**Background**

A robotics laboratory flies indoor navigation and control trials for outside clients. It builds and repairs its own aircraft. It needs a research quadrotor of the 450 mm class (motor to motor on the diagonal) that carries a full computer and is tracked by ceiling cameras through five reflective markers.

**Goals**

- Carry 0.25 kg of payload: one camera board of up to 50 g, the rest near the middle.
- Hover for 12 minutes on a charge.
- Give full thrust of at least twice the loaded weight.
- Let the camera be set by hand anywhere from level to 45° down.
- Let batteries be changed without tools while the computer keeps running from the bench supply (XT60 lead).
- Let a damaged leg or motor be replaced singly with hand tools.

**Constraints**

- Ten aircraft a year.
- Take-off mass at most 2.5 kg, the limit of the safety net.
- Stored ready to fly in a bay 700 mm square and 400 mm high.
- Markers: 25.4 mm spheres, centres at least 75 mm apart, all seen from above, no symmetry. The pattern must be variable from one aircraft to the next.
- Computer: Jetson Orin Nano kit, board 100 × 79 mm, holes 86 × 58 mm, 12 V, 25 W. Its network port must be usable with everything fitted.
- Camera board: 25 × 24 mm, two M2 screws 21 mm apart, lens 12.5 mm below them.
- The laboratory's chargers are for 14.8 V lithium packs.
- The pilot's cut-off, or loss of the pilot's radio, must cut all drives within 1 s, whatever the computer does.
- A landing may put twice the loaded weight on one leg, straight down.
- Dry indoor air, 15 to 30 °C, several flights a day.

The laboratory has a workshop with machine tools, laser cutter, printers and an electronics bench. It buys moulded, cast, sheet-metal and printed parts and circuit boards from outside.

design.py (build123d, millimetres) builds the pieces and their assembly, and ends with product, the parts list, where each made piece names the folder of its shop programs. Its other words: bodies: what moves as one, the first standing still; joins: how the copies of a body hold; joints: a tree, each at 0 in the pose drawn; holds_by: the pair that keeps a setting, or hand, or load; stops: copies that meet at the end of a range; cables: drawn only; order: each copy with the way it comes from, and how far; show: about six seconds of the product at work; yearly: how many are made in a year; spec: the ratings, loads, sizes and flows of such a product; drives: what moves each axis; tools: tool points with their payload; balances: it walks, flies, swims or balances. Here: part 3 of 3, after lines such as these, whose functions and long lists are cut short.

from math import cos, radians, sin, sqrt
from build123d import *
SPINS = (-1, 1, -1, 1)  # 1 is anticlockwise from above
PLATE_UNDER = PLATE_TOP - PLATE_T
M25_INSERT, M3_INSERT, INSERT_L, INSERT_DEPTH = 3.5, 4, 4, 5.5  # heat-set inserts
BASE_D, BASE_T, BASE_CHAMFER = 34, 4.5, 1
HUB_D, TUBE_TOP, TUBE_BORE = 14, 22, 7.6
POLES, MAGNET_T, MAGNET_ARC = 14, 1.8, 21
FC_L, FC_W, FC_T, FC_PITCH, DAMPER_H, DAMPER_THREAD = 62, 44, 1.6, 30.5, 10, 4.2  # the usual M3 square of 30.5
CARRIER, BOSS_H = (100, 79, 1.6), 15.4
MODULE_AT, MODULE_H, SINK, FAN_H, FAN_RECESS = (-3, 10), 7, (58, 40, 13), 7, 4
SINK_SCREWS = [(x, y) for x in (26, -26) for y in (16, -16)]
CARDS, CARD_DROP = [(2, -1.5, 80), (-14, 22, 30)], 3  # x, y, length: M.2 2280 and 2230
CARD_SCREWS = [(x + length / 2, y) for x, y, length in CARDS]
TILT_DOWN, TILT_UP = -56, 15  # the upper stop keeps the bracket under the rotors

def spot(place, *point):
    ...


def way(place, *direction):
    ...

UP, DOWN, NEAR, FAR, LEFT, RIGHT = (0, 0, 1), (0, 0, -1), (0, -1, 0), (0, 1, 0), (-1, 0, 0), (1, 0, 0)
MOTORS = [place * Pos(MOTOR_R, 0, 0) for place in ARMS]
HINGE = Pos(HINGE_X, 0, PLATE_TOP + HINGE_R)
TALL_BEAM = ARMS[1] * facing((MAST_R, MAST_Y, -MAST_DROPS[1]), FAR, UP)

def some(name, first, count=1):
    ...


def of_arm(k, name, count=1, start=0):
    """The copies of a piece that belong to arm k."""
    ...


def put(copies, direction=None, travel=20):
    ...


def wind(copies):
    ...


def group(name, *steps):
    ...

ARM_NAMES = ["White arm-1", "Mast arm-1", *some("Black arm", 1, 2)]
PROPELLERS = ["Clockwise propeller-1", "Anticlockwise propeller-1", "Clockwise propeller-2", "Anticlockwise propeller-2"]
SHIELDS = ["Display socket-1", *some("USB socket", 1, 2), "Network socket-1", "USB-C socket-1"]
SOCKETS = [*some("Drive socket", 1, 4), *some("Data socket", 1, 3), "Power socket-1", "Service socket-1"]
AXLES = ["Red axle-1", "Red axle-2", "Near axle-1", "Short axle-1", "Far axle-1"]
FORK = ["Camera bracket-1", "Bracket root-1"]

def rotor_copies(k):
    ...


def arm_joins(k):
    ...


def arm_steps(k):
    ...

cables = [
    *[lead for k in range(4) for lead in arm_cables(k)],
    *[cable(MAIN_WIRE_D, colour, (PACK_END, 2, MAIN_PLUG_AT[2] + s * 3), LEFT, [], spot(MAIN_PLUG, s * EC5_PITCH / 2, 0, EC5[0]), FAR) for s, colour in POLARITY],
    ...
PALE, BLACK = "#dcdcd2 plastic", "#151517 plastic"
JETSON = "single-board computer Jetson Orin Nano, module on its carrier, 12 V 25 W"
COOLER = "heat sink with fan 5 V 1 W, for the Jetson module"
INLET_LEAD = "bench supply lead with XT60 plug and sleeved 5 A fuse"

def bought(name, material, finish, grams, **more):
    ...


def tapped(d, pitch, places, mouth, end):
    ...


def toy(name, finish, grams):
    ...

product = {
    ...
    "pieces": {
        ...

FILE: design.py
        "Damper": bought("rubber vibration mount 7 x 10, M3 female at both ends", "rubber", "black rubber", 1.2,
                         threads=tapped(3, 0.5, [(0, 0)], 0, DAMPER_THREAD) + tapped(3, 0.5, [(0, 0)], DAMPER_H, DAMPER_H - DAMPER_THREAD)),
        "Drive socket": bought("JST GH connector, 2 ways, socket with plug", "PA6", "white plastic", 0.2),
        "Data socket": bought("JST GH connector, 4 ways, socket with plug", "PA6", "white plastic", 0.3),
        "Power socket": bought("JST GH connector, 6 ways, socket with plug", "PA6", "white plastic", 0.4),
        "Service socket": bought("USB-C socket, 16 pins, GCT USB4105", "steel", "nickel", 0.7),
        "Lead plug": bought("in-line plug, 1.25 mm pitch", "PA6", "white plastic", 0.2),
        "Balance plug": bought("JST XH balance plug, 5 ways", "PA6", "white plastic", 0.5),
        "Receiver": bought("radio receiver 2.4 GHz, 5 V 0.1 A, with serial and servo outputs and a coaxial socket", "ABS", BLACK, 13),
        "Antenna": bought("self-adhesive dipole antenna 2.4 GHz, 60 x 6, on a 200 mm coaxial lead", "FR4", BLACK, 2),
        "Wireless antenna": bought("self-adhesive Wi-Fi antenna 2.4 and 5 GHz, 30 x 6, on a 120 mm MHF4 lead", "FR4", BLACK, 0.6),
        "Stand-off": bought("hexagon stand-off M3 x 12, male and female", "brass C360", "brass", 2,
                            threads=[{"male": True, "d": 3, "pitch": 0.5, "from": [0, 0, 0], "to": [0, 0, -INSERT_DEPTH]}]),
        "Regulator": bought("buck-boost regulator 12 V 3 A, 8 to 25 V in, with two ideal-diode inputs, sleeved", "FR4", BLACK, 10),
        "Regulator plug": bought("XT30 plug, female, 15 A", "PA6", "#e8c64a plastic", 1),
        "Computer plug": bought("XT30 plug, male, 15 A", "PA6", "#e8c64a plastic", 1),
        "Power module": bought("power module 150 A with volt and amp sensor and 5 V 3 A regulator", "FR4", BLACK, 16),
        "Power plug": bought("EC5 plug, male, 120 A", "PA6", "#2450a0 plastic", 7),
        "Battery plug": bought("EC5 plug, female, 120 A", "PA6", "#2450a0 plastic", 7),
        "Main fuse": bought("slow high-current fuse 100 A 75 V, 12.5 x 10 x 6.7, sleeved", "PPS-GF40", BLACK, 3),
        "Cable tie": bought("cable tie 2.5 x 100", "PA6", BLACK, 0.15),
        "Pigtail tie": bought("cable tie 2.5 x 100, 80 N", "PA6", BLACK, 0.2),
        "Inlet fuse": bought(INLET_LEAD, "PVC", "#1d1d1f plastic", 6),
        "Inlet plug": bought(INLET_LEAD, "PA6", "#e8c64a plastic", 3.5),
        "Carrier board": bought(JETSON, "FR4", "#14160f plastic", 48, threads=tapped(2, 0.4, CARD_SCREWS, -CARD_DROP, CARRIER[2])),
        "Processor module": bought(JETSON, "FR4", "#14160f plastic", 28, threads=tapped(2, 0.4, SINK_SCREWS, MODULE_H, 0)),
        "Heat sink": bought(COOLER, "aluminium 6063-T6", "black paint", 45),
        "Fan": bought(COOLER, "PBT-GF30", "#2c2c2e plastic", 20),
        "Storage card": bought("M.2 solid-state disk", "FR4", BLACK, 7),
        "Wireless card": bought("M.2 wireless card", "FR4", BLACK, 3),
        "Display socket": bought("DisplayPort socket's shield, sold on the carrier", "steel", "nickel", 2),
        "USB socket": bought("double USB-A socket's shield, sold on the carrier", "steel", "nickel", 3),
        "Network socket": bought("RJ45 socket's shield, sold on the carrier", "steel", "nickel", 4),
        "USB-C socket": bought("USB-C socket's shield, sold on the carrier", "steel", "nickel", 0.25),
        "Black link": toy("beam, 3 holes", BLACK, 0.7),
        "Red link": toy("beam, 3 holes", "#e0381e plastic", 0.7),
        "Near beam": toy("beam, 6 holes", BLACK, 1.5),
        "Tall beam": toy("beam, 9 holes", BLACK, 2.3),
        "Far beam": toy("beam, 13 holes", BLACK, 3.3),
        "Bent beam": toy("bent beam, 7 and 3 holes", BLACK, 2.6),
        "Red cross block": toy("cross block, 3 long", "#e0381e plastic", 0.7),
        "Yellow cross block": toy("cross block, 5 long", "#b99a2c plastic", 1.2),
        "Axle connector": toy("axle connector with pin hole", "#e0381e plastic", 0.5),
        "Axle joiner": toy("axle joiner", BLACK, 0.4),
        "Blue pin": toy("friction pin", "#2450d0 plastic", 0.2),
        "Red pin": toy("friction pin", "#e0381e plastic", 0.2),
        "Red axle": toy("axle, 9 long", "#a82414 plastic", 1.3),
        "Near axle": toy("axle, 4 long", BLACK, 0.6),
        "Short axle": toy("axle, 2 long", BLACK, 0.3),
        "Far axle": toy("axle, 5 long", BLACK, 0.7),
        "Frame insert": {"bought": "INSERT M2.5x4"},
        "Mast insert": {"bought": "INSERT M3x4"},
        "Frame screw": {"bought": "ISO7380 M2.5x6", "finish": "stainless steel"},
        "Deck screw": {"bought": "ISO7380 M2.5x8", "finish": "stainless steel"},
        "Cooler screw": {"bought": "ISO4762 M2x20"},
        "Card screw": {"bought": "ISO4762 M2x4"},
        "Cage screw": {"bought": "TAPPING 2.2x16"},
        "Damper screw": {"bought": "ISO7380 M3x5"},
        "Motor screw": {"bought": "ISO7380 M3x8"},
        "Propeller screw": {"bought": "ISO7380 M3x10", "finish": "stainless steel"},
        "Bolt M3x12": {"bought": "ISO4762 M3x12", "finish": "blackened steel"},
        "Bolt M3x16": {"bought": "ISO4762 M3x16", "finish": "blackened steel"},
        "Bolt M3x18": {"bought": "ISO4762 M3x18", "finish": "blackened steel"},
        "Bolt M3x20": {"bought": "ISO4762 M3x20", "finish": "blackened steel"},
        # their low heads lie under the battery stops, and their ends point up
        "Tab screw M3x12": {"bought": "ISO7380 M3x12"},
        "Tab screw M3x16": {"bought": "ISO7380 M3x16"},
        "Tab screw M3x20": {"bought": "ISO7380 M3x20"},
        "Tab screw M3x25": {"bought": "ISO7380 M3x25"},
        "Tab nut": {"bought": "ISO10511 M3", "finish": "zinc steel"},
        "Nut": {"bought": "ISO4032 M3"},
        "Lock nut": {"bought": "ISO10511 M3", "finish": "blackened steel"},
        "Washer": {"bought": "ISO7089 M3"},
        "Small washer": bought("washer ISO 7092 M3, 3.2 x 6 x 0.5", "steel", "blackened steel", 0.08),
    },
    "bodies": {"frame": ["Lower plate-1"], **{f"rotor {k + 1}": rotor_copies(k) for k in range(4)},
               "camera bracket": ["Camera bracket-1", "Bolt M3x18-1", "Lock nut-9", "Balance plug-1"]},
    "joints": [*[{"name": f"rotor {k + 1}", "type": "hinge", "on": "frame", "moves": f"rotor {k + 1}", "at": spot(MOTORS[k], 0, 0, TUBE_TOP / 2), "axis": [0, 0, 1]} for k in range(4)],
               {"name": "camera tilt", "type": "hinge", "on": "frame", "moves": "camera bracket", "at": spot(HINGE, 0, 0, 0), "axis": [0, 1, 0], "range": [TILT_DOWN, TILT_UP], "holds_by": FORK}],
    "stops": [{"joint": "camera tilt", "at": angle, "between": FORK} for angle in (TILT_DOWN, TILT_UP)],
    # 780 rpm/V gives 0.0122 N m/A. Loaded hover: 5,700 rpm, 5.7 N, 0.09 N m. The flight controller caps the measured speed at 8,500 rpm: 12.5 N, 0.2 N m, 16 A. Peak: 25 A.
    "drives": [{"joint": f"rotor {k + 1}", "by": [f"Stator-{k + 1}", f"Magnet-{k * POLES + 1}"], "rated": 0.2, "peak": 0.3, "speed": 51000, "brake": False} for k in range(4)],
    "tools": [{"on": "Lower plate-1", "at": [0, 0, PLATE_UNDER], "payload_kg": 0.25}],  # a camera in the bracket and sensors about the middle, taken as one load
    "balances": True,
    "joins": [
        # screws in metal threads and the one plain nut also get a thread locker that suits plastics
        *[join for k in range(4) for join in arm_joins(k)],
        # these inserts too are knurled and melted in
        *[[copy, host, "press"] for copy, host in zip(some("Frame insert", 25, 8), [*["Link post-1"] * 2, *["Mast post-1"] * 2, *["Cage base-1"] * 4])],
        *[[copy, host, "press"] for copy, host in zip(some("Mast insert", 1, 6), ["Link post-1", *["Mast post-1"] * 2, *[ARM_NAMES[1]] * 3])],
        *[[copy, "Flight controller-1", "solder"] for copy in SOCKETS],
        # the kit is sold with these fitted; of the module only its edge socket is soldered
        *[[copy, "Carrier board-1", "solder"] for copy in (*SHIELDS, "Processor module-1")],
        *[[f"Mounting tape-{k + 1}", host, "glue"] for k, unit in enumerate(("Receiver-1", "Regulator-1", "Power module-1")) for host in (unit, "Lower plate-1")],
        ["Main fuse-1", "Power module-1", "solder"], *[[tie, "Lower plate-1", "tie"] for tie in ("Cable tie-1", "Pigtail tie-1")],
        ["Battery plug-1", "Power plug-1", "press"], ["Regulator plug-1", "Computer plug-1", "press"],  # held by their sprung contacts, and pulled by hand
        ["Antenna-1", "Far beam-1", "glue"], *[[copy, "Cage base-1", "glue"] for copy in some("Wireless antenna", 1, 2)],
        ["Balance plug-1", "Camera bracket-1", "rests"],
        *[[copy, "Lower plate-1", "glue"] for copy in some("Battery pad", 1, 2)],
        *[[copy, "Battery-1", "glue"] for copy in ("Narrow pack band-1", "Wide pack band-1")],
        # the four straps close on their own hooks and loops, and open by hand
        *[[strap, host, "tie"] for strap in ("Battery strap-1", "End strap-1") for host in ("Battery-1", "Lower plate-1")],
        *[[strap, host, "tie"] for strap in ("Blue strap-1", "Black strap-1") for host in ("Cage top-1", "Deck-1")],
        # toy pins are slit, with friction ribs and a barb at each end
        *[[pin, host, "press"] for pin, hosts in (("Blue pin-1", ("Near beam-1", "Red cross block-1")), ("Blue pin-2", ("Far beam-1", "Axle connector-1")),
                                                  ("Blue pin-3", ("Tall beam-1", "Bent beam-1")), ("Blue pin-4", ("Tall beam-1", "Bent beam-1")),
                                                  ("Blue pin-5", ("Bent beam-1", "Red link-1")), ("Red pin-1", ("Red link-1", "Yellow cross block-1"))) for host in hosts],
        # Each post has two screws, each stalk foot two pegs, and each mast's root lies between ribs; the masts' screws bear on the beams through washers, and are tightened to 0.07 N m.
        # Toy parts that could turn on a single pin or bolt are cemented face to face, and the link is bedded in its pocket with epoxy
        *[[*pair, "glue"] for pair in (("Link post-1", "Black link-1"), ("Black link-1", "Near beam-1"), ("Near beam-1", "Red cross block-1"), ("Far beam-1", "Axle connector-1"),
                                       ("Bent beam-1", "Red link-1"), ("Red link-1", "Yellow cross block-1"))],
        *[[axle, f"Stalk foot-{k + 1}", "glue"] for k, axle in enumerate(AXLES[:2])],
        *[[axle, host, "press"] for axle, host in zip(AXLES[2:], ("Red cross block-1", "Yellow cross block-1", "Axle connector-1"))],
        ["Axle joiner-1", "Near axle-1", "press"],
        *[[axle, f"Marker-{k + 1}", "glue"] for k, axle in enumerate(AXLES)],
    ],
    "cables": cables,
    # each lead is soldered or plugged in as soon as both its ends are there, and before its tape or tie
    "order": [
        put("Lower plate-1"), put(some("Damper", 1, 4), UP), put(some("Damper screw", 1, 4), DOWN),
        group("controller", put("Flight controller-1"), put(SOCKETS, UP)), put("@controller", UP), put(some("Damper screw", 5, 4), UP),
        put(some("Mounting tape", 1, 3), UP), put("Receiver-1", UP, 30), put("Regulator-1", UP), put("Regulator plug-1", FAR), put("Power module-1", UP), put("Main fuse-1", UP),
        put("Power plug-1", FAR), wind(["Pigtail tie-1"]),
        group("near post", put("Link post-1"), put(some("Frame insert", 25, 2), DOWN), put("Mast insert-1", NEAR)), put("@near post", UP), put(some("Frame screw", 9, 2), DOWN),
        group("far post", put("Mast post-1"), put(some("Frame insert", 27, 2), DOWN), put(some("Mast insert", 2, 2), FAR)), put("@far post", UP), put(some("Frame screw", 11, 2), DOWN),
        *[step for k in range(4) for step in (arm_steps(k), put(f"@arm {k + 1}", UP, 40), put(of_arm(k, "Frame screw", 2), DOWN))],
        put(["Inlet fuse-1", "Inlet plug-1"], RIGHT), wind(["Cable tie-1"]), put(some("Lead plug", 1, 2), NEAR), put("Lead plug-3", UP),
        put("Deck-1", UP), put(some("Deck screw", 1, 16), UP),
        group("bracket", put("Bracket root-1"), put("Camera bracket-1", LEFT), put("Bolt M3x18-1", NEAR, 25), put("Lock nut-9", FAR)), put("@bracket", UP),
        put(some("Stalk foot", 1, 2), UP), put(some("Battery stop", 1, 2), DOWN), put(some("Washer", 1, 4), DOWN), put([f"Tab screw M3x{length}-1" for length in (20, 25, 16, 12)], DOWN, 30),
        put(some("Washer", 5, 4), UP), put(some("Tab nut", 1, 4), UP),
        # the kit comes assembled but for its disk
        group("computer", put(["Carrier board-1", "Processor module-1"]), put(SHIELDS, UP), put(["Heat sink-1", "Fan-1"], UP), put(some("Cooler screw", 1, 4), UP, 30),
              put(["Storage card-1", "Wireless card-1"], DOWN), put(some("Card screw", 1, 2), DOWN)),
        group("cage", put("Cage base-1"), put(some("Frame insert", 29, 4), UP), put("@computer", UP), put(some("Frame screw", 13, 4), UP),
              put("Wireless antenna-1", FAR), put("Wireless antenna-2", LEFT), put("Cage top-1", UP, 50), put(some("Cage screw", 1, 4), DOWN)),
        put("@cage", UP), wind(["Blue strap-1"]), wind(["Black strap-1"]), put("Computer plug-1", UP),
        group("near mast", put("Near beam-1"), put("Black link-1", FAR), put("Small washer-6", NEAR), put("Bolt M3x20-1", NEAR, 25), put("Washer-9", FAR), put("Nut-1", FAR),
              put("Blue pin-1", FAR), put("Red cross block-1", FAR)),
        put("@near mast", NEAR), put("Small washer-1", NEAR), put("Bolt M3x12-1", NEAR),
        group("far mast", put("Far beam-1"), put("Blue pin-2", NEAR), put("Axle connector-1", NEAR)), put("@far mast", FAR),
        put(some("Small washer", 2, 2), FAR), put(some("Bolt M3x12", 2, 2), FAR), put("Antenna-1", RIGHT),
        group("tall mast", put("Tall beam-1"), put(some("Blue pin", 3, 2), way(TALL_BEAM, *DOWN)), put("Bent beam-1", way(TALL_BEAM, *DOWN)), put("Blue pin-5", way(TALL_BEAM, *DOWN)),
              put("Red link-1", way(TALL_BEAM, *DOWN)), put("Red pin-1", way(TALL_BEAM, *UP)), put("Yellow cross block-1", way(TALL_BEAM, *UP))),
        put("@tall mast", UP, 90), put(some("Small washer", 4, 2), way(TALL_BEAM, *UP)), put(some("Bolt M3x12", 4, 2), way(TALL_BEAM, *UP)),
        put(AXLES, UP), put("Axle joiner-1", UP), put(some("Marker", 1, 5), UP),
        put(some("Battery pad", 1, 2), DOWN), group("pack", put("Battery-1"), wind(["Narrow pack band-1", "Wide pack band-1"])), put("@pack", DOWN), wind(["Battery strap-1"]), wind(["End strap-1"]),
        put("Balance plug-1", UP, 45), put("Battery plug-1", NEAR),
        put(PROPELLERS, UP), put(some("Clamp plate", 1, 4), UP), put(some("Propeller screw", 1, 8), UP),
    ],
    "show": [{"move": {f"rotor {k + 1}": SPINS[k] * 360 * turns[k] for k in range(4)}, "seconds": seconds, "steady": True}
             for turns, seconds in (((1, 1, 1, 1), 1.2), ((4, 4, 4, 4), 1.2), ((8, 6, 8, 6), 1.2), ((12, 10, 10, 8), 1.2), ((14, 14, 14, 10), 1.2))],
    "spec": {
        "grams": 2010,
        "volts": 14.8, "watts": 350, "run_hours": 0.2,
        "loads": [{"on": f"Motor base-{k + 1}", "newtons": 12.5, "way": UP, "at": spot(MOTORS[k], 0, 0, BASE_T)} for k in range(4)],
    },
}
